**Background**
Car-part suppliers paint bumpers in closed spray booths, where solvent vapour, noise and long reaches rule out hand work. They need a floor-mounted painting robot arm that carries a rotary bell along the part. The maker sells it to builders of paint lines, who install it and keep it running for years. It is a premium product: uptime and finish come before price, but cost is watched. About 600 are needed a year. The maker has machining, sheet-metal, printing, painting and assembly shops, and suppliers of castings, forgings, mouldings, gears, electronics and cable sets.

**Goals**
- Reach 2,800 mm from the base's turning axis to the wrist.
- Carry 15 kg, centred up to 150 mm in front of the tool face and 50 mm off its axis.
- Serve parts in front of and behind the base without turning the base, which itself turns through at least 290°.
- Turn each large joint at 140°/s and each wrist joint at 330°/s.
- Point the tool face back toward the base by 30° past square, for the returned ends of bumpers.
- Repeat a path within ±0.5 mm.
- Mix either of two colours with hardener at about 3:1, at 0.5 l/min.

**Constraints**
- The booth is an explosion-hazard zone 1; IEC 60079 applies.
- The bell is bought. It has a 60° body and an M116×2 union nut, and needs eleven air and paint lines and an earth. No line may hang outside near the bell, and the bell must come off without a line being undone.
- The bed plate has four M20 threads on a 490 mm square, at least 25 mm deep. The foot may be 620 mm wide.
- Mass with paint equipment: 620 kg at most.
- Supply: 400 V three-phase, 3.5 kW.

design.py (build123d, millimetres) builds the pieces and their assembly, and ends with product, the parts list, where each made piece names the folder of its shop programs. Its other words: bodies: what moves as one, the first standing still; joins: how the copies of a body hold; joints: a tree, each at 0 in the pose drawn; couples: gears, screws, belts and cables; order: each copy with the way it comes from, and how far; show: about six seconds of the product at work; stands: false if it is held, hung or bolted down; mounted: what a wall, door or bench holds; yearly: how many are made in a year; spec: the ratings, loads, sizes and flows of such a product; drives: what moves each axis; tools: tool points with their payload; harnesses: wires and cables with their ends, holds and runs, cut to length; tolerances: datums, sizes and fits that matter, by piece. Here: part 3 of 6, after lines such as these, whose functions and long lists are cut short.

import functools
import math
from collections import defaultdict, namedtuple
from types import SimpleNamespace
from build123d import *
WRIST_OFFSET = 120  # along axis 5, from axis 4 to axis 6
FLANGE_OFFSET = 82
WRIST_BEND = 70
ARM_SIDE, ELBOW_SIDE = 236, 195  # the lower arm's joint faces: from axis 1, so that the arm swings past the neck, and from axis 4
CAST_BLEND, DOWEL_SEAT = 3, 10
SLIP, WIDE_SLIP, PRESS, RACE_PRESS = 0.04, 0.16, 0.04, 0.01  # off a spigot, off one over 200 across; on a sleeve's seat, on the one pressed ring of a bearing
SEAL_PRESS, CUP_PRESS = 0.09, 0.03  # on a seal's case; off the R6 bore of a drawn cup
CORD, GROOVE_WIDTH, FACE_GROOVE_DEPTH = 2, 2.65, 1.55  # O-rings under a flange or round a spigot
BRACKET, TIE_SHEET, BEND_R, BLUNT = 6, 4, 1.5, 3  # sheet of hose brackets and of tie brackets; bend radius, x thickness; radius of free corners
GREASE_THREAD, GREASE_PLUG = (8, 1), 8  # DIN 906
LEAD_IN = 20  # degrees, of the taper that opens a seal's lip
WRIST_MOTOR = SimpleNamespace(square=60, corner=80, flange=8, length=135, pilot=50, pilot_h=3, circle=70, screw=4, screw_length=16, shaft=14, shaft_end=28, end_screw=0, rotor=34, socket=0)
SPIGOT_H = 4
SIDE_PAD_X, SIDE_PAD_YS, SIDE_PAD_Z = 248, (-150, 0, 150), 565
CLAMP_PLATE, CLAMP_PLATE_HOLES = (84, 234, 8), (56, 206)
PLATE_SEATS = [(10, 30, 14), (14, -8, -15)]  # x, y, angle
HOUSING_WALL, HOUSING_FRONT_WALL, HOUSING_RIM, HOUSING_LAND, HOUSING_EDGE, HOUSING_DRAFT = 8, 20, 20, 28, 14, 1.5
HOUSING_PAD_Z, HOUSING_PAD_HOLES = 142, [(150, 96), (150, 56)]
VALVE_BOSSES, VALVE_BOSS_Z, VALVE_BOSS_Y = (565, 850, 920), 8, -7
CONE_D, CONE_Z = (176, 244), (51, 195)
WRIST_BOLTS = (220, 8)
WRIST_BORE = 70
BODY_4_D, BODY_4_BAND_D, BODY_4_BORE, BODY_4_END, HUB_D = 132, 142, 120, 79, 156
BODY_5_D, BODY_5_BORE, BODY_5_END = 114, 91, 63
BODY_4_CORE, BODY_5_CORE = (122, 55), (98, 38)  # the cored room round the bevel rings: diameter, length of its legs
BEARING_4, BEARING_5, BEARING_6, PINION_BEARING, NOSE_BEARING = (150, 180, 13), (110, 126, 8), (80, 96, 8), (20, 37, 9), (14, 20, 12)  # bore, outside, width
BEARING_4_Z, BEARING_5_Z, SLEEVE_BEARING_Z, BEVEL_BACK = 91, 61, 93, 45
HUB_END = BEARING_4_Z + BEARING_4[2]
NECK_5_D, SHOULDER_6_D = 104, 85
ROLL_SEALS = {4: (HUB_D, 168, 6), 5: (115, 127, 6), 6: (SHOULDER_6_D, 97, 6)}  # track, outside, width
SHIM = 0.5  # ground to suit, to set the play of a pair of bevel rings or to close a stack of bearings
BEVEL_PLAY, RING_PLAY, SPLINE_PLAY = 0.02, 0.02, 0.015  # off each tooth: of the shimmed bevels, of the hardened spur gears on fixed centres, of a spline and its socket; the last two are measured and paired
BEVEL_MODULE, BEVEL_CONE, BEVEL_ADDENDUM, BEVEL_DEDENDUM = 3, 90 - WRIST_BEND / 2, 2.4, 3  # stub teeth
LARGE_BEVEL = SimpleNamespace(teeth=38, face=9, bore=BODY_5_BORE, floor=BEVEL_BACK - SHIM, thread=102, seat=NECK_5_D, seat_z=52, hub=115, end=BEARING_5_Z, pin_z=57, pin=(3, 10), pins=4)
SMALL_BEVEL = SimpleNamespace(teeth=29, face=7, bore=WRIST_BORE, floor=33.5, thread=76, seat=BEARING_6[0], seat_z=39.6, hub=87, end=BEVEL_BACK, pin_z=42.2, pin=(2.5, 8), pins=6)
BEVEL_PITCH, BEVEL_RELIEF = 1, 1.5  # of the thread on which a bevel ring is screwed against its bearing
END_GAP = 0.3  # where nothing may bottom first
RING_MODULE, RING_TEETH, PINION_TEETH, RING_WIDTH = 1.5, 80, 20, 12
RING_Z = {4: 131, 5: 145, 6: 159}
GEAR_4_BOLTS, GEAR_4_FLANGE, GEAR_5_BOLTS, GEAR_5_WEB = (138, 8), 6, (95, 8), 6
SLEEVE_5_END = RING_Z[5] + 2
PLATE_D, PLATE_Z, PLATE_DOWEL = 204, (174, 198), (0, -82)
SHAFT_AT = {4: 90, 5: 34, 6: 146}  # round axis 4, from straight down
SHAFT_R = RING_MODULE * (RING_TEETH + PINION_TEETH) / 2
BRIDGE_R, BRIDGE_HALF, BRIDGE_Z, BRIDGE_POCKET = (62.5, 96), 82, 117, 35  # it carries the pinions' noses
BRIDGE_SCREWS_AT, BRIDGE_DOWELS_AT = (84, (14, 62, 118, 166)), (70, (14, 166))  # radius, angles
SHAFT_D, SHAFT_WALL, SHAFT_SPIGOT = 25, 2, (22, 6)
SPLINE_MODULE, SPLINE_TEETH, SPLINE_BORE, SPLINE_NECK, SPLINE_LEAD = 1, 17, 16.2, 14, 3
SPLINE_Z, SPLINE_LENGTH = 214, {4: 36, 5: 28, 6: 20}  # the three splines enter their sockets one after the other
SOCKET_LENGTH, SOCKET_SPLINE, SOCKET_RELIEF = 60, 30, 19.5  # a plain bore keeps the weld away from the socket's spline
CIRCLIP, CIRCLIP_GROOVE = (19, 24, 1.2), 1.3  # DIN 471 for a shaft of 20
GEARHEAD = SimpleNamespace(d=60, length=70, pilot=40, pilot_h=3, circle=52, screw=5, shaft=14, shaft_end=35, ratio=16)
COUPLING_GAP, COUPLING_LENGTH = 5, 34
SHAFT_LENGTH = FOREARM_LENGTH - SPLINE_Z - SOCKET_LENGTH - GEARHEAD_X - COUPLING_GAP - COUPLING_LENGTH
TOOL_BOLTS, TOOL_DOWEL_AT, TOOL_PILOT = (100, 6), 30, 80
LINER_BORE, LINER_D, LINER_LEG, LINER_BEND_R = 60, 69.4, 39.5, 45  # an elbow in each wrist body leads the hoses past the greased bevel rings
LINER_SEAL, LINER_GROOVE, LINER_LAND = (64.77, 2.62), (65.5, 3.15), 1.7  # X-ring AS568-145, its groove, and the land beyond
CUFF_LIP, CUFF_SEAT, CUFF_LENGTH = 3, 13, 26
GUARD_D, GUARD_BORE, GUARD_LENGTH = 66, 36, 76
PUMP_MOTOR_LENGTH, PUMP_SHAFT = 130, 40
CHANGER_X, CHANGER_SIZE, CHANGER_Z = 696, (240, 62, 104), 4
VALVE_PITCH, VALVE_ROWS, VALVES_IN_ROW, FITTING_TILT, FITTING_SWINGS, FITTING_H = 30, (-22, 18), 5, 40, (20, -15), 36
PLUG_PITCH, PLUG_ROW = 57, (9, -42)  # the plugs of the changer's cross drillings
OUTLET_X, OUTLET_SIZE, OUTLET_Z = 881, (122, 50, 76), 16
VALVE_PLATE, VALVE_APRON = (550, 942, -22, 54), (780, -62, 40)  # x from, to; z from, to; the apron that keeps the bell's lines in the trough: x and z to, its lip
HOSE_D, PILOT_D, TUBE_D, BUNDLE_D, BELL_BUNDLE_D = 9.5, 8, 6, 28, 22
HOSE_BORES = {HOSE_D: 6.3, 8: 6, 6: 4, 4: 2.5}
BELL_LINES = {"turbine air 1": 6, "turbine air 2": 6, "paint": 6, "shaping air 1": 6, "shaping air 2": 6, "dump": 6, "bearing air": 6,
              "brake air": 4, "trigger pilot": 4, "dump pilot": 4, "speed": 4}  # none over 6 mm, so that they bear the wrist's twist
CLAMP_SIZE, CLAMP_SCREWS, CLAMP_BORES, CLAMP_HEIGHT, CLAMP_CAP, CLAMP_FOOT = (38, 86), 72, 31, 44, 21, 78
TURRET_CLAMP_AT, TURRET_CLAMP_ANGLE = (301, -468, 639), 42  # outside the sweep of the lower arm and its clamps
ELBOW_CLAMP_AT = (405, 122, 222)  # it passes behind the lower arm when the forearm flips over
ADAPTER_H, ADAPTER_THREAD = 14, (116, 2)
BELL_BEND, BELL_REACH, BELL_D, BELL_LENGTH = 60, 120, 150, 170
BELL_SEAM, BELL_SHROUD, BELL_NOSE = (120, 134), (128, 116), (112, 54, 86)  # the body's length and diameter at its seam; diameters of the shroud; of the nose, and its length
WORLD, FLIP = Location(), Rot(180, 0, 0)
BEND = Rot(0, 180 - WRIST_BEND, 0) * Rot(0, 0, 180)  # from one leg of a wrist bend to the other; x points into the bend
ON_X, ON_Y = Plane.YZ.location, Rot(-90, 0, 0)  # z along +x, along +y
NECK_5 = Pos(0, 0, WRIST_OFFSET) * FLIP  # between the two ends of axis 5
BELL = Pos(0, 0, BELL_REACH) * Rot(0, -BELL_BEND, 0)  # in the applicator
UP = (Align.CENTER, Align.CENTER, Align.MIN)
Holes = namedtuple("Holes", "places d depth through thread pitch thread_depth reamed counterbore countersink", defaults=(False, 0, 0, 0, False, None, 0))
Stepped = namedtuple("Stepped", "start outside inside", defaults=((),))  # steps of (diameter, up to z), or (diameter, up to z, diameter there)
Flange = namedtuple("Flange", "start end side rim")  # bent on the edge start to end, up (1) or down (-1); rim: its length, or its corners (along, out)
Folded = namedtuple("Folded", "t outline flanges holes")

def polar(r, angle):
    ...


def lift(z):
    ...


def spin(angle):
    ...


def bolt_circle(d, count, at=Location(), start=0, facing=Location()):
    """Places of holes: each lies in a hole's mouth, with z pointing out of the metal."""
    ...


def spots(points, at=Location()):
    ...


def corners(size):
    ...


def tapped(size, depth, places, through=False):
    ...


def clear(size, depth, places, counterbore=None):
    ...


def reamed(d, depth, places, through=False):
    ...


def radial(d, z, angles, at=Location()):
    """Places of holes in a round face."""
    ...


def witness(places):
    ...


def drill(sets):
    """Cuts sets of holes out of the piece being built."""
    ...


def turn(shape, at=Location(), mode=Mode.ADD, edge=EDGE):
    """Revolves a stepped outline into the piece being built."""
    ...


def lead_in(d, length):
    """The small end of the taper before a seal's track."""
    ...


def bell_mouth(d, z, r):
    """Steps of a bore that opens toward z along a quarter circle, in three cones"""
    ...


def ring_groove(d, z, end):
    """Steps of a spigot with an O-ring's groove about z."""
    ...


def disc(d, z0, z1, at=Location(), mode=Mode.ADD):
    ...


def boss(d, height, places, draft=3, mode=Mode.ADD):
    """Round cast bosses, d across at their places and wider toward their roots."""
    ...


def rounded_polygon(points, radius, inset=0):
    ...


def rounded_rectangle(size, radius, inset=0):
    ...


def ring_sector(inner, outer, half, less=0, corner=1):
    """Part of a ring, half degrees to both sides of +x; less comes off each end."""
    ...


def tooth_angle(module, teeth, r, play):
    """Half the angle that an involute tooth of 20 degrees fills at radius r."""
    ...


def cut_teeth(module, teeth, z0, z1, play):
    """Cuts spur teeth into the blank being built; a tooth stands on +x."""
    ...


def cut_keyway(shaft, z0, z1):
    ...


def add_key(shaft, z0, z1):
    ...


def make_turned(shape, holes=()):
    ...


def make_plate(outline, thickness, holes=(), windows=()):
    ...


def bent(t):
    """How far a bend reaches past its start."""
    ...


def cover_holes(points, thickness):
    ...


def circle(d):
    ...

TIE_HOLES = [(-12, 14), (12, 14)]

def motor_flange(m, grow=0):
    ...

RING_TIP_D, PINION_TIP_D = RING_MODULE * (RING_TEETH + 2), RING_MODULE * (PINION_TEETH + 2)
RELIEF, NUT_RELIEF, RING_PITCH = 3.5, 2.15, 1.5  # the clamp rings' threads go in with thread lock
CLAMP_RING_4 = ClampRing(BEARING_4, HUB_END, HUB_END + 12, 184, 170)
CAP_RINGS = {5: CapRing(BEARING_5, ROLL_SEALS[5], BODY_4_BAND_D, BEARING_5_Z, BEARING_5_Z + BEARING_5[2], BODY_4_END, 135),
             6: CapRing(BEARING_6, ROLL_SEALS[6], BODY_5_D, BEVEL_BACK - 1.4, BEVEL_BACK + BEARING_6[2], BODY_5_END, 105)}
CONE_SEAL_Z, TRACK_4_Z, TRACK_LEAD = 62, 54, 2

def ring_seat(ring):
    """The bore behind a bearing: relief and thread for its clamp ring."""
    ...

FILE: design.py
WIDE_SHIM_D = LARGE_BEVEL.thread - BEVEL_PITCH  # it passes the bevel ring's thread
BEARING_SPACER = Stepped(BEARING_5_Z + BEARING_5[2], [(BEARING_5[1] - 0.2, SLEEVE_BEARING_Z)], [(BODY_4_BORE, SLEEVE_BEARING_Z)])


def bevel_pins(bevel, d, at=Location()):
    """A bevel ring is its bearing's nut. It is screwed home with retaining compound; pins, reamed through ring and seat together, then take the torque."""
    return radial(d, bevel.pin_z, [360 * k / bevel.pins for k in range(bevel.pins)], at)


def bevel_holes(bevel):
    return reamed(bevel.pin[0], (bevel.hub - bevel.seat) / 2, bevel_pins(bevel, bevel.hub), True)


def bevel_seat_holes(bevel, at=Location()):
    return reamed(bevel.pin[0], (bevel.seat - bevel.bore) / 2, bevel_pins(bevel, bevel.seat, at), True)


def bevel_seat(bevel):
    """Steps of the end that takes a bevel ring: thread, relief and pilot."""
    shoulder = bevel.seat_z + END_GAP
    return [(bevel.thread, shoulder - BEVEL_RELIEF), (bevel.thread - 1.6 * BEVEL_PITCH, shoulder), (bevel.seat - SLIP / 2, bevel.end + END_GAP)]


def cone_distance(bevel):
    return BEVEL_MODULE * bevel.teeth / 2 / math.sin(math.radians(BEVEL_CONE))


def heel_point(bevel, height, share=1):
    """(radius, z) on the back cone, height above the pitch cone; share scales it toward the apex."""
    z, r = polar(cone_distance(bevel), BEVEL_CONE)
    out, back = polar(height, BEVEL_CONE)
    return (r + out) * share, (z - back) * share


def flank_point(bevel, height, side):
    """On the heel, in the flank of the gap that lies on +x; the profile is that of the equivalent spur gear."""
    stretch = 1 / math.cos(math.radians(BEVEL_CONE))
    teeth = bevel.teeth * stretch
    r, z = heel_point(bevel, height)
    return Vector(*polar(r, side * (180 / teeth - tooth_angle(BEVEL_MODULE, teeth, BEVEL_MODULE * teeth / 2 + height, BEVEL_PLAY)) * stretch), z)


def bevel_blank(bevel):
    """Outside and bore, both from the toe's tip."""
    toe = 1 - bevel.face / cone_distance(bevel)
    tip, heel = heel_point(bevel, BEVEL_ADDENDUM, toe), heel_point(bevel, BEVEL_ADDENDUM)
    slope = math.tan(math.radians(BEVEL_CONE))
    outside = [(2 * tip[0], heel[1], 2 * heel[0]), (2 * heel[0], heel[1] + (heel[0] - bevel.hub / 2) * slope, bevel.hub), (bevel.hub, bevel.end)]
    return Stepped(tip[1], outside, [(2 * tip[0], tip[1] + (tip[0] - bevel.bore / 2) * slope, bevel.bore), (bevel.bore, bevel.floor),
                                     (bevel.thread + 0.5, bevel.floor + BEVEL_RELIEF), (bevel.thread, bevel.seat_z), (bevel.seat, bevel.end)])


def make_bevel_ring(bevel):
    with BuildPart() as ring:
        turn(bevel_blank(bevel), edge=0)
        left, right = ([flank_point(bevel, h, side) for h in (-BEVEL_DEDENDUM, 0, BEVEL_ADDENDUM + 0.4)] for side in (1, -1))
        sections = [Wire([Edge.make_three_point_arc(*(p * share for p in left)), Edge.make_line(left[2] * share, right[2] * share),
                          Edge.make_three_point_arc(*(p * share for p in right[::-1])), Edge.make_line(right[0] * share, left[0] * share)]) for share in (0.75, 1.1)]
        gap = Solid.make_loft(sections, ruled=True)
        add([gap.moved(spin((k + 0.5) * 360 / bevel.teeth)) for k in range(bevel.teeth)], mode=Mode.SUBTRACT)
        drill([bevel_holes(bevel)])
    return ring.part


CONE_FACE = CONE_Z[1] - END_GAP  # the cone ends short of the forearm, so that its screws clamp the input plate, which takes the pinions' torque
WRIST_CONE = Stepped(CONE_Z[0], [(CONE_D[0], CONE_Z[1] - 10, CONE_D[1]), (CONE_D[1], CONE_FACE)],
                     [(HUB_D + 1, CONE_SEAL_Z), (ROLL_SEALS[4][1], CONE_SEAL_Z + ROLL_SEALS[4][2] + 2), (BEARING_4[1] - 10, BEARING_4_Z), (BEARING_4[1], HUB_END),
                      *ring_seat(CLAMP_RING_4), (PLATE_D - 10, PLATE_Z[0]), (PLATE_D, CONE_FACE)])
CONE_SLOPE = math.degrees(math.atan2((CONE_D[1] - CONE_D[0]) / 2, CONE_Z[1] - 10 - CONE_Z[0]))
GREASE_PORT, CONE_MARK = (spin(angle) * Pos(CONE_D[0] / 2, 0, CONE_Z[0]) * Rot(0, CONE_SLOPE, 0) * lift(up) * ON_X for angle, up in ((-62, 78), (90, 5)))
CONE_HOLES = [tapped(6, 12, bolt_circle(*WRIST_BOLTS, lift(CONE_FACE), 22.5)), tapped(GREASE_THREAD, 12, [GREASE_PORT], True), witness([CONE_MARK])]
PLATE_RING_Z = PLATE_Z[0] + 14
INPUT_PLATE = Stepped(PLATE_Z[0], ring_groove(PLATE_D - SLIP, PLATE_RING_Z, PLATE_Z[1]),
                      [(BEARING_6[1] - 2 * RACE_PRESS, PLATE_Z[0] + BEARING_6[2]), (BODY_5_BORE, PLATE_Z[0] + BEARING_6[2] + 3), (WRIST_BORE, PLATE_Z[1] - CUFF_LIP), (TOOL_PILOT, PLATE_Z[1])])
BRIDGE_SCREWS, BRIDGE_DOWELS = ([Pos(*polar(r, angle), PLATE_Z[0]) for angle in angles] for r, angles in (BRIDGE_SCREWS_AT, BRIDGE_DOWELS_AT))
PLATE_T = PLATE_Z[1] - PLATE_Z[0]
INPUT_PLATE_HOLES = [reamed(6, DOWEL_SEAT, [Pos(*PLATE_DOWEL, PLATE_Z[1])]), reamed(6, DOWEL_SEAT, [place * FLIP for place in BRIDGE_DOWELS]),
                     clear(6, PLATE_T, [place * lift(PLATE_T) for place in BRIDGE_SCREWS], (10.5, 7))]
BRIDGE_HOLES = [tapped(6, 15, BRIDGE_SCREWS), reamed(6, 8, BRIDGE_DOWELS)]
PINION_SHOULDER_BORE = PINION_BEARING[1] - 4


def make_input_plate():
    with BuildPart() as plate:
        turn(INPUT_PLATE)
        for angle in SHAFT_AT.values():
            _, outside, width = PINION_BEARING
            seats = [(outside, PLATE_Z[0] + width), (PINION_SHOULDER_BORE, PLATE_Z[1] - width), (outside, PLATE_Z[1])]
            turn(Stepped(PLATE_Z[0], seats), Pos(*polar(SHAFT_R, angle)), Mode.SUBTRACT, 0)
        drill(INPUT_PLATE_HOLES)
    return plate.part


def bridge_plan():
    return ring_sector(*BRIDGE_R, BRIDGE_HALF, corner=BLUNT).moved(spin(SHAFT_AT[4]))


def make_pinion_bridge():
    """With the input plate it holds each pinion on both sides of its teeth."""
    with BuildPart() as bridge:
        extrude(bridge_plan().moved(lift(BRIDGE_Z)), PLATE_Z[0] - BRIDGE_Z, dir=(0, 0, 1))
        for at in spots(polar(SHAFT_R, angle) for angle in SHAFT_AT.values()):
            disc(BRIDGE_POCKET, BRIDGE_Z + NOSE_BEARING[2], PLATE_Z[0], at, Mode.SUBTRACT)
            disc(NOSE_BEARING[1] - CUP_PRESS, BRIDGE_Z, PLATE_Z[0], at, Mode.SUBTRACT)
        drill(BRIDGE_HOLES)
    return bridge.part


def liner_spigot(end):
    """Steps of an end that runs on an X-ring in the bore of a sleeve."""
    return [(LINER_D, end - LINER_LAND - LINER_GROOVE[1]), (LINER_GROOVE[0], end - LINER_LAND), (LINER_D, end)]


# The cuff, the two liners and the sleeves between them make one closed way for the hoses; the cuff's outer face lies at z = 0
CUFF_RING_Z, LINER_SEAL_BACK = 7, LINER_LAND + LINER_GROOVE[1] / 2
LINER_CUFF = Stepped(0, [(TOOL_PILOT - 1, CUFF_LIP), *ring_groove(WRIST_BORE + 2 * PRESS, CUFF_RING_Z, CUFF_SEAT - 2), (WRIST_BORE + 2 * PRESS, CUFF_SEAT, LINER_D), *liner_spigot(CUFF_LENGTH)],
                     [*bell_mouth(LINER_BORE, 0, 4), (LINER_BORE, CUFF_LENGTH)])


def make_wrist_liner():
    """Its legs lie in two sleeves that meet at an angle, so it can neither turn nor slide in its wrist body."""
    straight = LINER_BEND_R * math.tan(math.radians(WRIST_BEND / 2))
    with BuildPart() as liner:
        add(wrist_bend(LINER_D, straight, straight))
        add(Solid.revolve(circle(LINER_BORE).moved(lift(straight)), WRIST_BEND, Axis((LINER_BEND_R, 0, straight), (0, -1, 0))), mode=Mode.SUBTRACT)
        for leg in (WORLD, BEND):
            turn(Stepped(straight, liner_spigot(LINER_LEG), [(LINER_BORE, LINER_LEG - TRACK_LEAD), (LINER_BORE, LINER_LEG, LINER_BORE + TRACK_LEAD)]), leg)
    return liner.part


# The turned ends of the two wrist bodies
# The hub ends short of its bearing, so that the ring gear's screws clamp the inner ring; a shim closes the stack of the two bearings inside it
HUB_FACE = HUB_END - END_GAP
HUB_4 = Stepped(CONE_Z[0] - 3, [(BODY_4_D - 4, CONE_Z[0] + 0.5, HUB_D), (HUB_D, TRACK_4_Z), (BEARING_4[0] + 2 * RACE_PRESS, HUB_FACE)], [(BODY_4_BORE, BEARING_5_Z), (BEARING_5[1], HUB_FACE)])
MOUTH_4 = Stepped(BEARING_5_Z - 3, [(BODY_4_D - 4, BEARING_5_Z), (CAP_RINGS[5].thread, CAP_RINGS[5].face - END_GAP)], [(BODY_4_BORE, BEARING_5_Z - SHIM), (BEARING_5[1], CAP_RINGS[5].face - END_GAP)])
NECK = Stepped(BEVEL_BACK + END_GAP, [*bevel_seat(LARGE_BEVEL), (BEARING_5[0] + RACE_PRESS, BODY_4_END - 1)], [(BEARING_6[1], BEVEL_BACK + BEARING_6[2] + SHIM), (BODY_5_BORE, BODY_4_END - 1)])
MOUTH_5_SHOULDER = CAP_RINGS[6].start - END_GAP
MOUTH_5 = Stepped(MOUTH_5_SHOULDER - 1, [(CAP_RINGS[6].thread - 1.6 * RING_PITCH, MOUTH_5_SHOULDER + NUT_RELIEF), (CAP_RINGS[6].thread, CAP_RINGS[6].face - END_GAP)],
                  [(BODY_5_BORE, BEVEL_BACK - SHIM), (BEARING_6[1], CAP_RINGS[6].face - END_GAP)])
BODY_4_HOLES = [tapped(5, 11, bolt_circle(*GEAR_4_BOLTS, lift(HUB_FACE))), witness([*radial(BODY_4_D, HUB_4.start - 4, [90]), *radial(BODY_4_D, MOUTH_4.start - 3, [90], BEND)])]
GREASE_OUTLET = radial(BODY_5_D, 20, [270], BEND)  # grease that enters the cone has passed every mesh when it comes out here
BODY_5_HOLES = [bevel_seat_holes(LARGE_BEVEL, NECK_5), tapped(GREASE_THREAD, (BODY_5_D - BODY_5_CORE[0]) / 2 + 1, GREASE_OUTLET, True),
                witness([place for leg in (WORLD, BEND) for place in radial(BODY_5_D, BODY_5_CORE[1], [90], leg)])]


def wrist_bend(d, first, second):
    """Two round legs of those lengths, joined by a ball."""
    with BuildPart(mode=Mode.PRIVATE) as bend:
        with BuildSketch():
            Circle(d / 2)
            Rectangle(d, d, align=(Align.MIN, Align.CENTER), mode=Mode.SUBTRACT)
        revolve(axis=-Axis.Y, revolution_arc=WRIST_BEND)
        mitre = Plane(Rot(0, -WRIST_BEND / 2, 0))
        for leg, length in ((Location(), first), (BEND, second)):
            add(Solid.make_cylinder(d / 2, length).split(mitre, Keep.TOP).moved(leg))
    return bend.part


def make_wrist_body_4():
    core, leg = BODY_4_CORE
    with BuildPart() as body:
        add(wrist_bend(BODY_4_D, HUB_4.start + 5, BEARING_5_Z))
        turn(HUB_4)
        turn(MOUTH_4, BEND)
        add(wrist_bend(core, leg, leg), mode=Mode.SUBTRACT)
        disc(BODY_4_BORE, leg, BEARING_5_Z, BEND, Mode.SUBTRACT)
        disc(BEARING_5[1], BEARING_5_Z - SHIM, BEARING_5_Z, BEND, Mode.SUBTRACT)
        drill(BODY_4_HOLES)
    return body.part


def make_wrist_body_5():
    (core, leg), shoulder = BODY_5_CORE, WRIST_OFFSET - NECK.outside[-1][1]
    with BuildPart() as body:
        add(wrist_bend(BODY_5_D, shoulder, MOUTH_5_SHOULDER))
        turn(NECK, NECK_5)
        disc(NECK.outside[-1][0], shoulder, shoulder + 1)
        turn(MOUTH_5, BEND)
        add(wrist_bend(core, leg, leg), mode=Mode.SUBTRACT)
        for end in (WORLD, BEND):
            disc(BODY_5_BORE, leg, BEVEL_BACK, end, Mode.SUBTRACT)
        drill(BODY_5_HOLES)
    return body.part

# The end of a sleeve that carries a small bevel ring and its bearing
SEAT_6_Z, SHOULDER_6_Z = SMALL_BEVEL.floor + END_GAP, BEVEL_BACK + BEARING_6[2]
SEAT_6 = [*bevel_seat(SMALL_BEVEL), (BEARING_6[0] + RACE_PRESS, SHOULDER_6_Z)]
RING_GEARS = {
    4: Stepped(SLEEVE_BEARING_Z + BEARING_5[2] + SHIM, [(BEARING_5[1] - SLIP / 2, HUB_END), (HUB_D + 2, HUB_END + GEAR_4_FLANGE), (115, RING_Z[4]), (RING_TIP_D, RING_Z[4] + RING_WIDTH)],
               [(BODY_4_BORE, HUB_END + 1), (NECK_5_D + 2, RING_Z[4] + RING_WIDTH)]),
    5: Stepped(RING_Z[5], [(RING_TIP_D, RING_Z[5] + RING_WIDTH)], [(NECK_5_D, SLEEVE_5_END), (SHOULDER_6_D + 1, SLEEVE_5_END + GEAR_5_WEB), (NECK_5_D, RING_Z[5] + RING_WIDTH)]),
    6: Stepped(SEAT_6_Z, [*SEAT_6, (SHOULDER_6_D - 1, RING_Z[6]), (RING_TIP_D, RING_Z[6] + RING_WIDTH),  # its tail floats in the input plate's bearing
                          (SHOULDER_6_D, PLATE_Z[0] - 1), (BEARING_6[0] - RACE_PRESS, PLATE_Z[0] + BEARING_6[2] + 1)], [(WRIST_BORE, PLATE_Z[0] + BEARING_6[2] + 1)])}
RING_GEAR_HOLES = {4: [clear(5, GEAR_4_FLANGE, bolt_circle(*GEAR_4_BOLTS, lift(HUB_END), facing=FLIP))],
                   5: [clear(4, GEAR_5_WEB, bolt_circle(*GEAR_5_BOLTS, lift(SLEEVE_5_END + GEAR_5_WEB)))],
                   6: [bevel_seat_holes(SMALL_BEVEL)]}


def make_ring_gear(axis):
    with BuildPart() as gear:
        turn(RING_GEARS[axis])
        cut_teeth(RING_MODULE, RING_TEETH, RING_Z[axis] - 1, RING_Z[axis] + RING_WIDTH + 1, RING_PLAY)
        drill(RING_GEAR_HOLES[axis])
    return gear.part


SLEEVE_5 = Stepped(NECK.start, [*bevel_seat(LARGE_BEVEL), (BEARING_5[0] + RACE_PRESS, BEARING_SPACER.start), (BODY_5_D, SLEEVE_BEARING_Z), (BEARING_5[0] + RACE_PRESS, SLEEVE_BEARING_Z + BEARING_5[2]),
                                (NECK_5_D - SLIP / 2, SLEEVE_5_END)], [NECK.inside[0], (BODY_5_BORE, SLEEVE_5_END - 20), (SHOULDER_6_D + 1, SLEEVE_5_END)])
SLEEVE_5_HOLES = [tapped(4, 12, bolt_circle(*GEAR_5_BOLTS, lift(SLEEVE_5_END))), bevel_seat_holes(LARGE_BEVEL)]
IDLER_END = WRIST_OFFSET - SEAT_6_Z
IDLER_FAR_SEAT = [(d, WRIST_OFFSET - start) for (d, _), (_, start) in zip(bevel_seat(SMALL_BEVEL), [(0, SEAT_6_Z), *SEAT_6])][::-1]
IDLER = Stepped(SEAT_6_Z, [*SEAT_6, (SHOULDER_6_D, WRIST_OFFSET - BEVEL_BACK), *IDLER_FAR_SEAT], [(WRIST_BORE, IDLER_END)])
IDLER_HOLES = [bevel_seat_holes(SMALL_BEVEL, end) for end in (Location(), NECK_5)]
TOOL_FLANGE = Stepped(SEAT_6_Z, [*SEAT_6, (lead_in(SHOULDER_6_D, TRACK_LEAD), SHOULDER_6_Z + TRACK_LEAD, SHOULDER_6_D), (SHOULDER_6_D, BODY_5_END + 1), (BODY_5_D + 2, FLANGE_OFFSET)],
                      [(WRIST_BORE, FLANGE_OFFSET - SPIGOT_H - END_GAP), (TOOL_PILOT, FLANGE_OFFSET)])
TOOL_FLANGE_HOLES = [tapped(6, 12, bolt_circle(*TOOL_BOLTS, lift(FLANGE_OFFSET))), reamed(6, DOWEL_SEAT, bolt_circle(TOOL_BOLTS[0], 1, lift(FLANGE_OFFSET), TOOL_DOWEL_AT)),
                     bevel_seat_holes(SMALL_BEVEL), witness(radial(BODY_5_D + 2, BODY_5_END + 5, [90]))]

SPLINE_D = SPLINE_MODULE * (SPLINE_TEETH + 2)


def pinion_teeth(axis):
    return RING_Z[axis] - 0.5, RING_Z[axis] + RING_WIDTH + 0.5


def wrist_pinion(axis):
    """Nose, teeth, journal and spline."""
    (start, end), tail = pinion_teeth(axis), SPLINE_Z + SPLINE_LENGTH[axis]
    nose = BRIDGE_Z + NOSE_BEARING[2] + 1.5
    return Stepped(BRIDGE_Z, [(NOSE_BEARING[0], nose), *[(SHAFT_D - 1, start)] * (start > nose), (PINION_TIP_D, end), (SHAFT_D - 1, PLATE_Z[0]), (PINION_BEARING[0], PLATE_Z[1] + 4),
                              (SPLINE_NECK, SPLINE_Z), (SPLINE_D, tail - SPLINE_LEAD), (SPLINE_D, tail, SPLINE_NECK)])


def make_wrist_pinion(axis):
    with BuildPart() as pinion:
        turn(wrist_pinion(axis))
        turn(Stepped(PLATE_Z[1], [(SHAFT_D, PLATE_Z[1] + CIRCLIP_GROOVE)], [(CIRCLIP[0], PLATE_Z[1] + CIRCLIP_GROOVE)]), mode=Mode.SUBTRACT, edge=0)
        cut_teeth(RING_MODULE, PINION_TEETH, RING_Z[axis] - 2, RING_Z[axis] + RING_WIDTH + 2, RING_PLAY)
        cut_teeth(SPLINE_MODULE, SPLINE_TEETH, SPLINE_Z - 1, SPLINE_Z + SPLINE_LENGTH[axis] + 1, SPLINE_PLAY)
    return pinion.part


# A drive shaft is a tube, with a splined socket welded to one end and a keyed coupling to the other
SHAFT_SOCKETS = Holes([FLIP, lift(SHAFT_LENGTH)], SHAFT_SPIGOT[0], SHAFT_SPIGOT[1] + 1)


def make_drive_shaft():
    with BuildPart() as shaft:
        disc(SHAFT_D, 0, SHAFT_LENGTH)
        disc(SHAFT_D - 2 * SHAFT_WALL, 0, SHAFT_LENGTH, mode=Mode.SUBTRACT)
        drill([SHAFT_SOCKETS])
    return shaft.part


def shaft_end(length, mouth, bore):
    end = length + SHAFT_SPIGOT[1]
    return Stepped(0, [(SHAFT_D, length), (SHAFT_SPIGOT[0] - SLIP / 2, end)], [*mouth, (bore, end)])


SPLINE_SOCKET = shaft_end(SOCKET_LENGTH, [(SPLINE_D + 1, SPLINE_LEAD, SPLINE_BORE), (SPLINE_BORE, SOCKET_SPLINE)], SOCKET_RELIEF)
COUPLING = shaft_end(COUPLING_LENGTH, [(GEARHEAD.shaft, COUPLING_LENGTH - 2)], GEARHEAD.shaft + 1)  # open at its far end, so that the keyway's broach passes through
COUPLING_HOLES = [tapped(4, (SHAFT_D - GEARHEAD.shaft) / 2 + 0.5, radial(SHAFT_D, COUPLING_LENGTH - 11, [90]), True)]


def spline_outline():
    """The broach's section, with flanks of six facets"""
    radii = [(SPLINE_BORE - 0.2 + (SPLINE_D + 0.6 - SPLINE_BORE) * k / 6) / 2 for k in range(7)]
    return [polar(r, 360 * tooth / SPLINE_TEETH + side * tooth_angle(SPLINE_MODULE, SPLINE_TEETH, r, -SPLINE_PLAY)) for tooth in range(SPLINE_TEETH) for side in (-1, 1) for r in radii[::-side]]


def make_spline_socket():
    with BuildPart() as socket:
        turn(SPLINE_SOCKET)
        extrude(rounded_polygon(spline_outline(), 0), SPLINE_SOCKET.outside[-1][1], mode=Mode.SUBTRACT)
    return socket.part


def make_shaft_coupling():
    with BuildPart() as coupling:
        turn(COUPLING)
        cut_keyway(GEARHEAD.shaft, 0, COUPLING.outside[-1][1])
        drill(COUPLING_HOLES)
    return coupling.part


GEARHEAD_HOLES = [tapped(GEARHEAD.screw, 10, bolt_circle(GEARHEAD.circle, 4, start=45)),
                  tapped(WRIST_MOTOR.screw, 12, bolt_circle(WRIST_MOTOR.circle, 4, lift(-GEARHEAD.length), 45, FLIP), True)]
HUB_SET_SCREW = (4, 5)
HUB_SCREW = spin(180) * Pos(WRIST_MOTOR.shaft / 2 + HUB_SET_SCREW[1], 0, 18 - GEARHEAD.length) * ON_X
CARRIER_D, CARRIER_Z = 36, (-30, -16)  # inside a gearhead


def gearhead_nose(length):
    g = GEARHEAD
    turn(Stepped(-length, [(g.d, 0), (g.pilot - SLIP, g.pilot_h)], [(0, CARRIER_Z[0] - 0.1), (CARRIER_D + 0.1, CARRIER_Z[1] + 0.1), (g.shaft + 3.1, g.pilot_h)]))


def make_gearhead_case():
    back = -GEARHEAD.length
    with BuildPart() as case:
        gearhead_nose(GEARHEAD.length)
        extrude(motor_flange(WRIST_MOTOR, 0.4).moved(lift(back)), 12)
        disc(WRIST_MOTOR.pilot, back, back + 4, mode=Mode.SUBTRACT)
        disc(SHAFT_D + 0.1, back, CARRIER_Z[0], mode=Mode.SUBTRACT)
        disc(6, -1, GEARHEAD.d, HUB_SCREW, Mode.SUBTRACT)
        drill(GEARHEAD_HOLES)
    return case.part


def make_gearhead_output():
    g = GEARHEAD
    with BuildPart() as output:
        turn(Stepped(CARRIER_Z[0], [(CARRIER_D, CARRIER_Z[1]), (g.shaft + 3, COUPLING_GAP), (g.shaft - 0.02, g.shaft_end)]))
        add_key(g.shaft, COUPLING_GAP + 2, g.shaft_end - 4)
    return output.part


def make_gearhead_input():
    start, bottom = 5 - GEARHEAD.length, WRIST_MOTOR.shaft_end + 1 - GEARHEAD.length
    with BuildPart() as sun:
        turn(Stepped(start, [(SHAFT_D, CARRIER_Z[0] - 0.1)], [(WRIST_MOTOR.shaft, bottom), (0, CARRIER_Z[0] - 0.1)]))
        cut_keyway(WRIST_MOTOR.shaft, start, bottom)
        disc(4, -7, 1, HUB_SCREW, Mode.SUBTRACT)
    return sun.part


def make_o_ring(bore, cord=CORD):
    with BuildPart() as ring:
        Torus((bore + cord) / 2, cord / 2)
    return ring.part


# ---------------------------------------------------------------- Hose clamps and brackets; a clamp's hoses run along its x

CLAMP_SPOTS = [(0, -CLAMP_SCREWS / 2), (0, CLAMP_SCREWS / 2)]
SADDLE_WELL, SADDLE_FLOOR = 14, 8  # round and under the head of its middle screw
CLAMP_SEAT = [(0, 0), (0, 9 - CLAMP_FOOT)]
SADDLE_HOLES = [tapped(6, 12, spots(CLAMP_SPOTS, lift(CLAMP_HEIGHT))), clear(6, SADDLE_FLOOR, spots(CLAMP_SEAT, lift(SADDLE_FLOOR)))]
CAP_HOLES = [clear(6, CLAMP_CAP, spots(CLAMP_SPOTS, lift(CLAMP_HEIGHT + CLAMP_CAP)))]


def clamp_section(cap):
    """Across the hoses: the cap, or the saddle with its sloping foot."""
    half = CLAMP_SIZE[1] / 2
    with BuildSketch(mode=Mode.PRIVATE) as section:
        if cap:
            with Locations((0, CLAMP_HEIGHT)):
                Rectangle(2 * half, CLAMP_CAP, align=(Align.CENTER, Align.MIN))
            fillet(section.vertices().group_by(Axis.Y)[-1], 3)
        else:
            heel = (20 - CLAMP_FOOT, SADDLE_FLOOR)
            Polygon((-CLAMP_FOOT, 0), (half, 0), (half, CLAMP_HEIGHT), (-half, CLAMP_HEIGHT), heel, (-CLAMP_FOOT, SADDLE_FLOOR), align=None)
            fillet(section.vertices().sort_by_distance((*heel, 0))[0], 8.5)
        with Locations((-CLAMP_BORES / 2, CLAMP_HEIGHT), (CLAMP_BORES / 2, CLAMP_HEIGHT)):
            Circle(BUNDLE_D / 2, mode=Mode.SUBTRACT)
    return section.sketch.face()


def make_clamp_half(cap):
    with BuildPart() as half:
        extrude(clamp_section(cap).moved(ON_X), CLAMP_SIZE[0] / 2, both=True)
        if not cap:
            disc(SADDLE_WELL, SADDLE_FLOOR, CLAMP_HEIGHT, mode=Mode.SUBTRACT)
        drill(CAP_HOLES if cap else SADDLE_HOLES)
    return half.part


CLAMP_SEATS = [Pos(x, y, CLAMP_PLATE[2]) * spin(angle) for x, y, angle in PLATE_SEATS]
CLAMP_PLATE_THREADS = tapped(6, CLAMP_PLATE[2], [place for seat in CLAMP_SEATS for place in spots(CLAMP_SEAT, seat)], True)


def make_clamp_plate():
    return make_plate(rounded_rectangle(CLAMP_PLATE, 4), CLAMP_PLATE[2], [*cover_holes(corners(CLAMP_PLATE_HOLES), CLAMP_PLATE[2]), CLAMP_PLATE_THREADS])


ELBOW_CLAMP = Pos(*ELBOW_CLAMP_AT) * ON_Y * spin(180)  # in the forearm's frame; y up
RISER_OUTLINE = [(-22, -112), (60, -112), (60, -50), (22, 44), (-22, 44)]
RISER_SCREWS = [(0, -102), (34, -102)]
RISER_THREADS = tapped(6, CLAMP_PLATE[2], spots(CLAMP_SEAT, lift(CLAMP_PLATE[2])), True)


def make_clamp_riser():
    return make_plate(rounded_polygon(RISER_OUTLINE, 4), CLAMP_PLATE[2], [*cover_holes(RISER_SCREWS, CLAMP_PLATE[2]), RISER_THREADS])


ELBOW_BRACKET_AT = lift(HOUSING_PAD_Z)
ELBOW_BRACKET_EDGE = [(ELBOW_CLAMP_AT[0] + x, ELBOW_CLAMP_AT[1] - CLAMP_PLATE[2] - bent(BRACKET)) for x in (14, -62)]
GUSSET_EDGE = [(x, HOUSING_PAD_HOLES[1][1] - 16) for x in (170, ELBOW_BRACKET_EDGE[0][0])]
GUSSET = [(0, 19), (120, 19), (165, 38), (200, 76), (249, 76)]


def elbow_bracket_outline():
    x, (near, far) = HOUSING_PAD_HOLES[0][0], (hole[1] for hole in HOUSING_PAD_HOLES)
    return rounded_polygon([(x + 30, near + 16), (x - 16, near + 16), (x - 16, far - 16), GUSSET_EDGE[1], ELBOW_BRACKET_EDGE[0], (x + 120, ELBOW_BRACKET_EDGE[0][1])], 0)


ELBOW_BRACKET = Folded(BRACKET, elbow_bracket_outline, [Flange(*ELBOW_BRACKET_EDGE, -1, 24), Flange(*GUSSET_EDGE, 1, GUSSET)],
                       [*cover_holes(HOUSING_PAD_HOLES, BRACKET), tapped(6, BRACKET, spots(RISER_SCREWS, ELBOW_BRACKET_AT.inverse() * ELBOW_CLAMP * lift(-CLAMP_PLATE[2])), True)])
TURRET_CLAMP = Pos(*TURRET_CLAMP_AT) * Rot(90, 0, 0) * spin(90 + TURRET_CLAMP_ANGLE)
TURRET_BRACKET_AT = Pos(SIDE_PAD_X, 0, SIDE_PAD_Z) * ON_X
SHELF_SPAN, SHELF_EDGES, SHELF = (6 - ARM_SIDE, 190), (-18, 36), 26
TONGUE_END, TONGUE_EDGES = TURRET_CLAMP_AT[1] + bent(BRACKET), (-76, -30)  # it crosses under the lower arm's furthest lean to the rear
TURRET_BRACKET_OUTLINE = [*((SHELF_SPAN[1], z) for z in SHELF_EDGES), (SHELF_SPAN[0], SHELF_EDGES[1]), (SHELF_SPAN[0], TONGUE_EDGES[1]), *((TONGUE_END, z) for z in TONGUE_EDGES[::-1]),
                          (SHELF_SPAN[0] + 30, TONGUE_EDGES[0]), (SHELF_SPAN[0] + 100, SHELF_EDGES[0])]
TURRET_BRACKET = Folded(
    BRACKET, lambda: rounded_polygon(TURRET_BRACKET_OUTLINE, 0),
    [Flange(*TURRET_BRACKET_OUTLINE[1:3], 1, SHELF), Flange(*TURRET_BRACKET_OUTLINE[4:6], 1, [(0, 12), (-104, 18), (-168, 88), (-148, 107), (-88, 48), (46, 30)])],
    [*cover_holes([(y, 0) for y in SIDE_PAD_YS], BRACKET), tapped(6, BRACKET, spots(CLAMP_SEAT, TURRET_BRACKET_AT.inverse() * TURRET_CLAMP), True)])
TIE_WIDTH, TIE_LENGTH, LONG_TIE_LENGTH = 16, 76, 175


def tie_bracket(length, reach):
    """A tongue for cable ties, which stands reach in front of its foot."""
    outline = [(-TIE_WIDTH / 2, -reach), (TIE_WIDTH / 2, -reach), (TIE_WIDTH / 2, 4), (22, 4), (22, 24), (-22, 24), (-22, 4), (-TIE_WIDTH / 2, 4)]
    return Folded(TIE_SHEET, lambda: rounded_polygon(outline, 0), [Flange(*outline[:2], 1, length)], cover_holes(TIE_HOLES, TIE_SHEET))


TIE_REACH = 3
TIE_FINGER = [(0, 42), (-44, 42), (-44, 58), (TIE_WIDTH + 44, 58), (TIE_WIDTH + 44, 42), (TIE_WIDTH, 42)]  # a crossbar along the lower arm
TIE_BRACKET, LONG_TIE_BRACKET, ARM_TIE_BRACKET = (tie_bracket(tongue, TIE_REACH) for tongue in (TIE_LENGTH, LONG_TIE_LENGTH, TIE_FINGER))

# ---------------------------------------------------------------- Paint equipment on the forearm

VALVES = Pos(0, VALVE_BOSS_Y, 0) * ON_Y * spin(180)  # the valve plate: x backward, y up
CHANGER = VALVES * Pos(-CHANGER_X, CHANGER_Z, BRACKET)
OUTLET = VALVES * Pos(-OUTLET_X, OUTLET_Z, BRACKET)
CHANGER_SCREWS = [(side * (CHANGER_SIZE[0] / 2 - 9), -16) for side in (-1, 1)]
OUTLET_SCREWS = corners((OUTLET_SIZE[0] - 14, OUTLET_SIZE[2] - 14))
VALVE_FLOOR = 10  # under the heads of the changer's screws
APRON_Z = VALVE_APRON[1] - bent(BRACKET)
VALVE_OUTLINE = [(-VALVE_APRON[0], VALVE_APRON[1]), (-VALVE_PLATE[0], VALVE_APRON[1]), *((-VALVE_PLATE[a], VALVE_PLATE[b]) for a, b in ((0, 3), (1, 3), (1, 2))), (-VALVE_APRON[0], VALVE_PLATE[2])]
APRON_LIP = [(0, 6), (28, 6), (28, 12), (0, 12), (0, 28), (28, 28), (28, VALVE_APRON[2]), (VALVE_APRON[0] - VALVE_PLATE[0], VALVE_APRON[2])]  # with a tongue for the tie
VALVE_BRACKET = Folded(
    BRACKET, lambda: rounded_polygon(VALVE_OUTLINE, 0), [Flange(*VALVE_OUTLINE[:2], 1, APRON_LIP)],
    [*cover_holes([(-VALVE_BOSSES[0], VALVE_BOSS_Z)], BRACKET), cover_holes([(-x, VALVE_BOSS_Z) for x in VALVE_BOSSES[1:]], BRACKET)[0]._replace(countersink=13.5),  # ISO 10642
     tapped(6, BRACKET, spots(CHANGER_SCREWS, VALVES.inverse() * CHANGER), True), tapped(5, BRACKET, spots(OUTLET_SCREWS, VALVES.inverse() * OUTLET), True)])
RAKE, OUTLET_RAKE = (spin(swing) * Rot(-FITTING_TILT, 0, 0) for swing in FITTING_SWINGS)  # the changer's inlets point up and toward the wrist, and the hoses curl back into them
CHANGER_FACE, OUTLET_FACE, OUTLET_UNDERSIDE = lift(CHANGER_SIZE[1]), lift(OUTLET_SIZE[1]), Pos(0, -OUTLET_SIZE[2] / 2) * Rot(90, 0, 0)
CHANGER_INLETS = [CHANGER_FACE * Pos((k - (VALVES_IN_ROW - 1) / 2) * VALVE_PITCH, row) * RAKE * lift(FITTING_H + 4) for row in VALVE_ROWS for k in range(VALVES_IN_ROW)]
CHANGER_OUTLETS = [CHANGER_FACE * Pos(CHANGER_SIZE[0] / 2 - 24, row, 22) for row in (-34, 38)]
CHANGER_PLUGS = [CHANGER_FACE * Pos(PLUG_ROW[0] + k * PLUG_PITCH, PLUG_ROW[1]) for k in (-1, 0, 1)]
VALVE_STUD, PLUG_STUD = (16, 1, 12), (8, 1, 6)  # thread, pitch, length
FLUSH_VALVE, MIXER_VALVE, CHECK_VALVE = CHANGER_FACE * Pos(-97, 8), OUTLET_FACE * Pos(28, -14), OUTLET_FACE * Pos(-33, -4)
OUTLET_INLETS = [OUTLET_FACE * Pos(*spot) * OUTLET_RAKE * lift(FITTING_H) for spot in ((-14, 16), (-6, -14))]
OUTLET_THIN_INLETS = [OUTLET_FACE * Pos(x, y) * OUTLET_RAKE * lift(26) for x in (8, 22, 36) for y in (10, 28)]
OUTLET_FEEDS = [OUTLET_UNDERSIDE * Pos(-50, 40) * Rot(0, 25, 0) * lift(22), OUTLET_FACE * Pos(53, 0, 22)]
OUTLET_PORTS = [OUTLET_UNDERSIDE * Pos(x, y) * Rot(0, 45, 0) * lift(26) for x in (32, 12, -8, -28) for y in (11, 25, 39)][:len(BELL_LINES)]


def hose_fitting(mouth, length=FITTING_H, d=16):
    """A compression fitting: body, hexagon nut and nose."""
    disc(d - 3, -length - 8, 0, mouth)
    nut = Face(Wire.make_polygon([polar(d / 2 + 1, 60 * k) for k in range(6)]))
    extrude(nut.moved(mouth * lift(-16)), 12)


def valve_block(size):
    block = Box(size[0], size[2], size[1], align=UP, mode=Mode.PRIVATE)
    add(block.chamfer(2, None, block.edges()))


def stud_holes(stud, places):
    return tapped(stud[:2], stud[2] + 1, places)


CHANGER_THREADS = [stud_holes(VALVE_STUD, [FLUSH_VALVE]), stud_holes(PLUG_STUD, CHANGER_PLUGS)]
OUTLET_THREADS = [stud_holes(VALVE_STUD, [MIXER_VALVE, CHECK_VALVE])]


def make_colour_changer():
    with BuildPart() as changer:
        valve_block(CHANGER_SIZE)
        for k in range(VALVES_IN_ROW):  # the pilot pistons' caps
            disc(24, -1, 5, Pos((k - (VALVES_IN_ROW - 1) / 2) * VALVE_PITCH, CHANGER_SIZE[2] / 2, CHANGER_SIZE[1] / 2) * ON_Y)
        for inlet in CHANGER_INLETS:
            disc(22, -FITTING_H - 16, -FITTING_H + 6, inlet)
            disc(12, -FITTING_H - 4, 0, inlet, Mode.SUBTRACT)
        for mouth in CHANGER_OUTLETS:
            hose_fitting(mouth, 22, 12)
        drill([clear(6, CHANGER_SIZE[1], spots(CHANGER_SCREWS, CHANGER_FACE), (11, CHANGER_SIZE[1] - VALVE_FLOOR)), *CHANGER_THREADS])
    return changer.part


def make_piloted_valve():
    """A screw-in cartridge: piston housing, and a cap with a hexagon."""
    with BuildPart() as valve:
        turn(Stepped(-VALVE_STUD[2], [(VALVE_STUD[0], 0), (32, 14), (26, 20)]), edge=1)
        hexagon(14, 20, 26)
    return valve.part


def make_check_valve():
    with BuildPart() as valve:
        turn(Stepped(-VALVE_STUD[2], [(VALVE_STUD[0], 0), (24, 2)]))
        hexagon(19, 2, 9)
    return valve.part


def make_port_plug():
    with BuildPart() as plug:
        turn(Stepped(-PLUG_STUD[2], [(PLUG_STUD[0], 0), (12, 3)]))
        hexagon(4, 0, 3, Mode.SUBTRACT)
    return plug.part


def make_hose_fitting(tube):
    with BuildPart() as fitting:
        hose_fitting(Location(), FITTING_H - 14, math.ceil(tube) + 8)
        disc(12, -FITTING_H - 2, -FITTING_H + 7)
        disc(HOSE_BORES[tube], -FITTING_H - 2, 0, mode=Mode.SUBTRACT)
    return fitting.part


def make_outlet_block():
    with BuildPart() as block:
        valve_block(OUTLET_SIZE)
        for mouth in OUTLET_INLETS:
            hose_fitting(mouth)
        for mouth in OUTLET_FEEDS:
            hose_fitting(mouth, 22, 12)
        for mouth in (*OUTLET_THIN_INLETS, *OUTLET_PORTS):
            hose_fitting(mouth, 26, 10)
        drill([clear(5, OUTLET_SIZE[1], spots(OUTLET_SCREWS, OUTLET_FACE)), *OUTLET_THREADS])
    return block.part


# A guard's spigot presses an O-ring on the motor's nose. What a pump's shaft seal lets by runs out of the windows, in any pose, and builds no pressure
GUARD_SPIGOT, GUARD_WINDOW, GUARD_WINDOW_Z, GUARD_WEEP = HOUSING_FRONT_WALL - GEARHEAD.pilot_h - FACE_GROOVE_DEPTH, 16, (10, 46), 6
GUARD = Stepped(-GUARD_SPIGOT, [(GEARHEAD.pilot - SLIP, 0), (GUARD_D, GUARD_LENGTH)], [(GUARD_BORE - 2, GUARD_LENGTH - 6), (GUARD_BORE, GUARD_LENGTH)])
GUARD_DRAINS = [Holes([place for z in GUARD_WINDOW_Z for place in radial(GUARD_D, z, (180, 270))], GUARD_WINDOW, GUARD_D / 3, True),
                Holes(radial(GUARD_D, GUARD_LENGTH - SPIGOT_H - GUARD_WEEP / 2, [250]), GUARD_WEEP, GUARD_D / 3, True)]
GUARD_FLOOR = 52  # under the heads of the screws that also hold the pump's motor
GUARD_HOLES = [clear(GEARHEAD.screw, GUARD_LENGTH, bolt_circle(GEARHEAD.circle, 4, lift(GUARD_LENGTH), 45), (9.5, GUARD_LENGTH - GUARD_FLOOR)),
               tapped(5, 12, bolt_circle(GEARHEAD.circle, 4, lift(GUARD_LENGTH)))]
PUMP_FLANGE, PUMP_BLOCK, PUMP_Z = 10, (62, 62), (62, 176)
PUMP_ELBOW = Pos(0, PUMP_BLOCK[1] / 2 + 13, PUMP_Z[1] - 26)
PUMP_INLET = PUMP_ELBOW * Pos(36, 0, 0) * ON_X
PUMP_OUTLET = Pos(14, 0, PUMP_Z[1] + 44)
PUMP_SENSOR = Pos(PUMP_BLOCK[0] / 2, 8, PUMP_Z[1] - 50) * ON_X


def make_pump():
    with BuildPart() as pump:
        turn(Stepped(-SPIGOT_H, [(GUARD_BORE - SLIP, 0), (GUARD_D, PUMP_FLANGE), (40, PUMP_Z[0])]))
        for z0, z1, inset in ((PUMP_Z[0], PUMP_Z[0] + 16, -3), (PUMP_Z[0] + 16, PUMP_Z[0] + 38, 3), (PUMP_Z[0] + 38, PUMP_Z[1], 0)):
            extrude(rounded_rectangle(PUMP_BLOCK, 8, inset).moved(lift(z0)), z1 - z0)
        disc(48, PUMP_Z[1], PUMP_Z[1] + 22)
        with Locations(PUMP_ELBOW):
            Box(28, 28, 36)
        for mouth in (PUMP_INLET, PUMP_OUTLET):
            hose_fitting(mouth, 22, 12)
        disc(GEARHEAD.shaft + 0.1, -SPIGOT_H, PUMP_Z[0], mode=Mode.SUBTRACT)
        disc(30.1, PUMP_Z[0] - 0.1, PUMP_Z[0] + 20.1, mode=Mode.SUBTRACT)
        disc(12, -10, 0, PUMP_SENSOR, Mode.SUBTRACT)
        drill([clear(5, PUMP_FLANGE, bolt_circle(GEARHEAD.circle, 4, lift(PUMP_FLANGE)))])
    return pump.part


def make_pump_shaft():
    with BuildPart() as shaft:
        turn(Stepped(-PUMP_SHAFT, [(GEARHEAD.shaft - 0.02, PUMP_Z[0]), (30, PUMP_Z[0] + 20)]))
        add_key(GEARHEAD.shaft, 2 - PUMP_SHAFT, -12)
    return shaft.part


def make_bypass_valve():
    return make_turned(Stepped(-8, [(12, 0), (28, 8), (22, 22)]))


def make_pump_motor():
    with BuildPart() as motor:
        gearhead_nose(50)
        extrude(motor_flange(WRIST_MOTOR, -2).moved(lift(-PUMP_MOTOR_LENGTH)), PUMP_MOTOR_LENGTH - 48)
        drill(GEARHEAD_HOLES[:1])
    return motor.part


PUMP_COUPLING_LENGTH = HOUSING_FRONT_WALL + GUARD_LENGTH - COUPLING_GAP - SPIGOT_H - 1
PUMP_COUPLING = Stepped(0, [(28, PUMP_COUPLING_LENGTH)], [(GEARHEAD.shaft, PUMP_COUPLING_LENGTH)])


def make_pump_coupling():
    with BuildPart() as coupling:
        turn(PUMP_COUPLING)
        cut_keyway(GEARHEAD.shaft, 0, PUMP_COUPLING_LENGTH)
    return coupling.part


# ---------------------------------------------------------------- Applicator

# The lines end on the back of a manifold, which stays on the robot. The bell slides over the adapter's nose, and its union nut draws it onto the manifold's O-rings
ADAPTER_NOSE, MANIFOLD_T, MANIFOLD_SPIGOT = (86, 91), 7, 3
MANIFOLD_SCREWS = [polar((ADAPTER_NOSE[0] + WRIST_BORE) / 4, angle) for angle in (0, 135, 225)]  # unevenly spaced, so that it goes on one way only
ADAPTER = Stepped(-SPIGOT_H, [(TOOL_PILOT - SLIP, 0), (ADAPTER_THREAD[0], ADAPTER_H), (ADAPTER_NOSE[0] - WIDE_SLIP, ADAPTER_NOSE[1])], [(WRIST_BORE, ADAPTER_NOSE[1])])
ADAPTER_HOLES = [clear(6, ADAPTER_H, bolt_circle(*TOOL_BOLTS, lift(ADAPTER_H)), (10.5, 7)), reamed(6, ADAPTER_H, bolt_circle(TOOL_BOLTS[0], 1, WORLD, TOOL_DOWEL_AT, FLIP), True),
                 tapped(3, 8, spots(MANIFOLD_SCREWS, lift(ADAPTER_NOSE[1])))]
SWIVEL_STUD, SWIVEL_H, PORT_CIRCLES = 7, 20, ((50, 8), (20, 4))
EARTH_SOCKET, EARTH_PIN, TERMINAL_DEPTH = (6, 6, 16), (4, 8), 5  # thread, body, height; the bell's pin; the wire's ferrule
MANIFOLD_BACK, MANIFOLD_FACE = ADAPTER_NOSE[1] - MANIFOLD_SPIGOT, ADAPTER_NOSE[1] + MANIFOLD_T
MANIFOLD = Stepped(MANIFOLD_BACK, [(WRIST_BORE - SLIP, ADAPTER_NOSE[1]), (ADAPTER_NOSE[0] - 0.4, MANIFOLD_FACE)])
*HOSE_SPOTS, EARTH_SPOT = (polar(d / 2, 360 * k / count) for d, count in PORT_CIRCLES for k in range(count))
PORT_SPOTS = dict(zip(BELL_LINES, HOSE_SPOTS))


def manifold_port(thread, points):
    return tapped(thread, MANIFOLD_FACE - MANIFOLD_BACK, spots(points, lift(MANIFOLD_FACE)), True)


def behind_manifold(spot):
    return Pos(*spot, MANIFOLD_BACK) * FLIP


MANIFOLD_PORTS = {d: manifold_port((d + 2, 1), [spot for line, spot in PORT_SPOTS.items() if BELL_LINES[line] == d]) for d in (4, 6)}
MANIFOLD_HOLES = [clear(3, MANIFOLD_T, spots(MANIFOLD_SCREWS, lift(MANIFOLD_FACE)), (6, 3.5)), manifold_port(EARTH_SOCKET[0], [EARTH_SPOT]), *MANIFOLD_PORTS.values()]
BELL_EXHAUST = Holes(radial(BELL_D - 14, 50, range(150, 211, 12)), 9, 12)  # the turbine exhausts through silencers in its own body
BELL_COLLAR, BELL_NECK = (ADAPTER_THREAD[0] - 1, ADAPTER_H + 4), (ADAPTER_THREAD[0] - 7, ADAPTER_H + 8.2)  # under the union nut
NOSE_THREAD = 90


def make_bell_manifold():
    with BuildPart() as manifold:
        turn(MANIFOLD)
        for port in MANIFOLD_PORTS.values():
            for place in port.places:
                disc(port.thread + 2 * CORD, -FACE_GROOVE_DEPTH, 0, place, Mode.SUBTRACT)
        drill(MANIFOLD_HOLES)
    return manifold.part


def make_applicator():
    r = BELL_D / 2
    with BuildPart() as body:
        with Locations(lift(BELL_REACH) * Rot(90, 0, 0)):
            Sphere(r + 1)
        turn(Stepped(ADAPTER_H + END_GAP, [BELL_COLLAR, BELL_NECK, (ADAPTER_THREAD[0] + 6, 70, BELL_D - 6), (BELL_D - 6, BELL_REACH)]), edge=1)
        turn(Stepped(0, [(BELL_D, *BELL_SEAM), (BELL_SHROUD[0], BELL_LENGTH, BELL_SHROUD[1])]), BELL, edge=2)
        disc(ADAPTER_NOSE[0], 0, MANIFOLD_FACE, mode=Mode.SUBTRACT)
        boss(ADAPTER_NOSE[0], 3, [lift(ADAPTER_H + 3)], LEAD_IN, Mode.SUBTRACT)
        disc(EARTH_PIN[0], MANIFOLD_FACE - EARTH_PIN[1], MANIFOLD_FACE, Pos(*EARTH_SPOT))
        disc(NOSE_THREAD, BELL_LENGTH - 14, BELL_LENGTH, BELL, Mode.SUBTRACT)
        drill(Holes([place * FLIP for place in port.places], tube, 15) for tube, port in MANIFOLD_PORTS.items())  # the mouths of its passages
        drill([BELL_EXHAUST, reamed(6, 14, [lift(ADAPTER_H) * place for place in ADAPTER_HOLES[1].places])])
    return body.part


def make_union_nut():
    end = ADAPTER_H + 8
    return make_turned(Stepped(1, [(ADAPTER_THREAD[0] + 10, end)], [(ADAPTER_THREAD[0], BELL_COLLAR[1]), (BELL_NECK[0] + 0.5, end)]))


def make_swivel_fitting(tube):
    with BuildPart() as fitting:
        turn(Stepped(-SWIVEL_STUD, [(tube + 2, 0), (tube + 5, SWIVEL_H)]))
        hexagon(tube + 6, 0, 6)
        disc(tube - 2, -SWIVEL_STUD, SWIVEL_H, mode=Mode.SUBTRACT)
    return fitting.part

def make_earth_socket():
    """Its stud ends just under the manifold's face."""
    (thread, body, height), tip = EARTH_SOCKET, MANIFOLD_BACK - MANIFOLD_FACE + END_GAP
    with BuildPart() as socket:
        turn(Stepped(tip, [(thread, 0), (body, height)]))
        hexagon(body + 1, 0, 4)
        disc(EARTH_PIN[0], tip, 0, mode=Mode.SUBTRACT)
        disc(EARTH_PIN[0], height - TERMINAL_DEPTH, height, mode=Mode.SUBTRACT)
    return socket.part
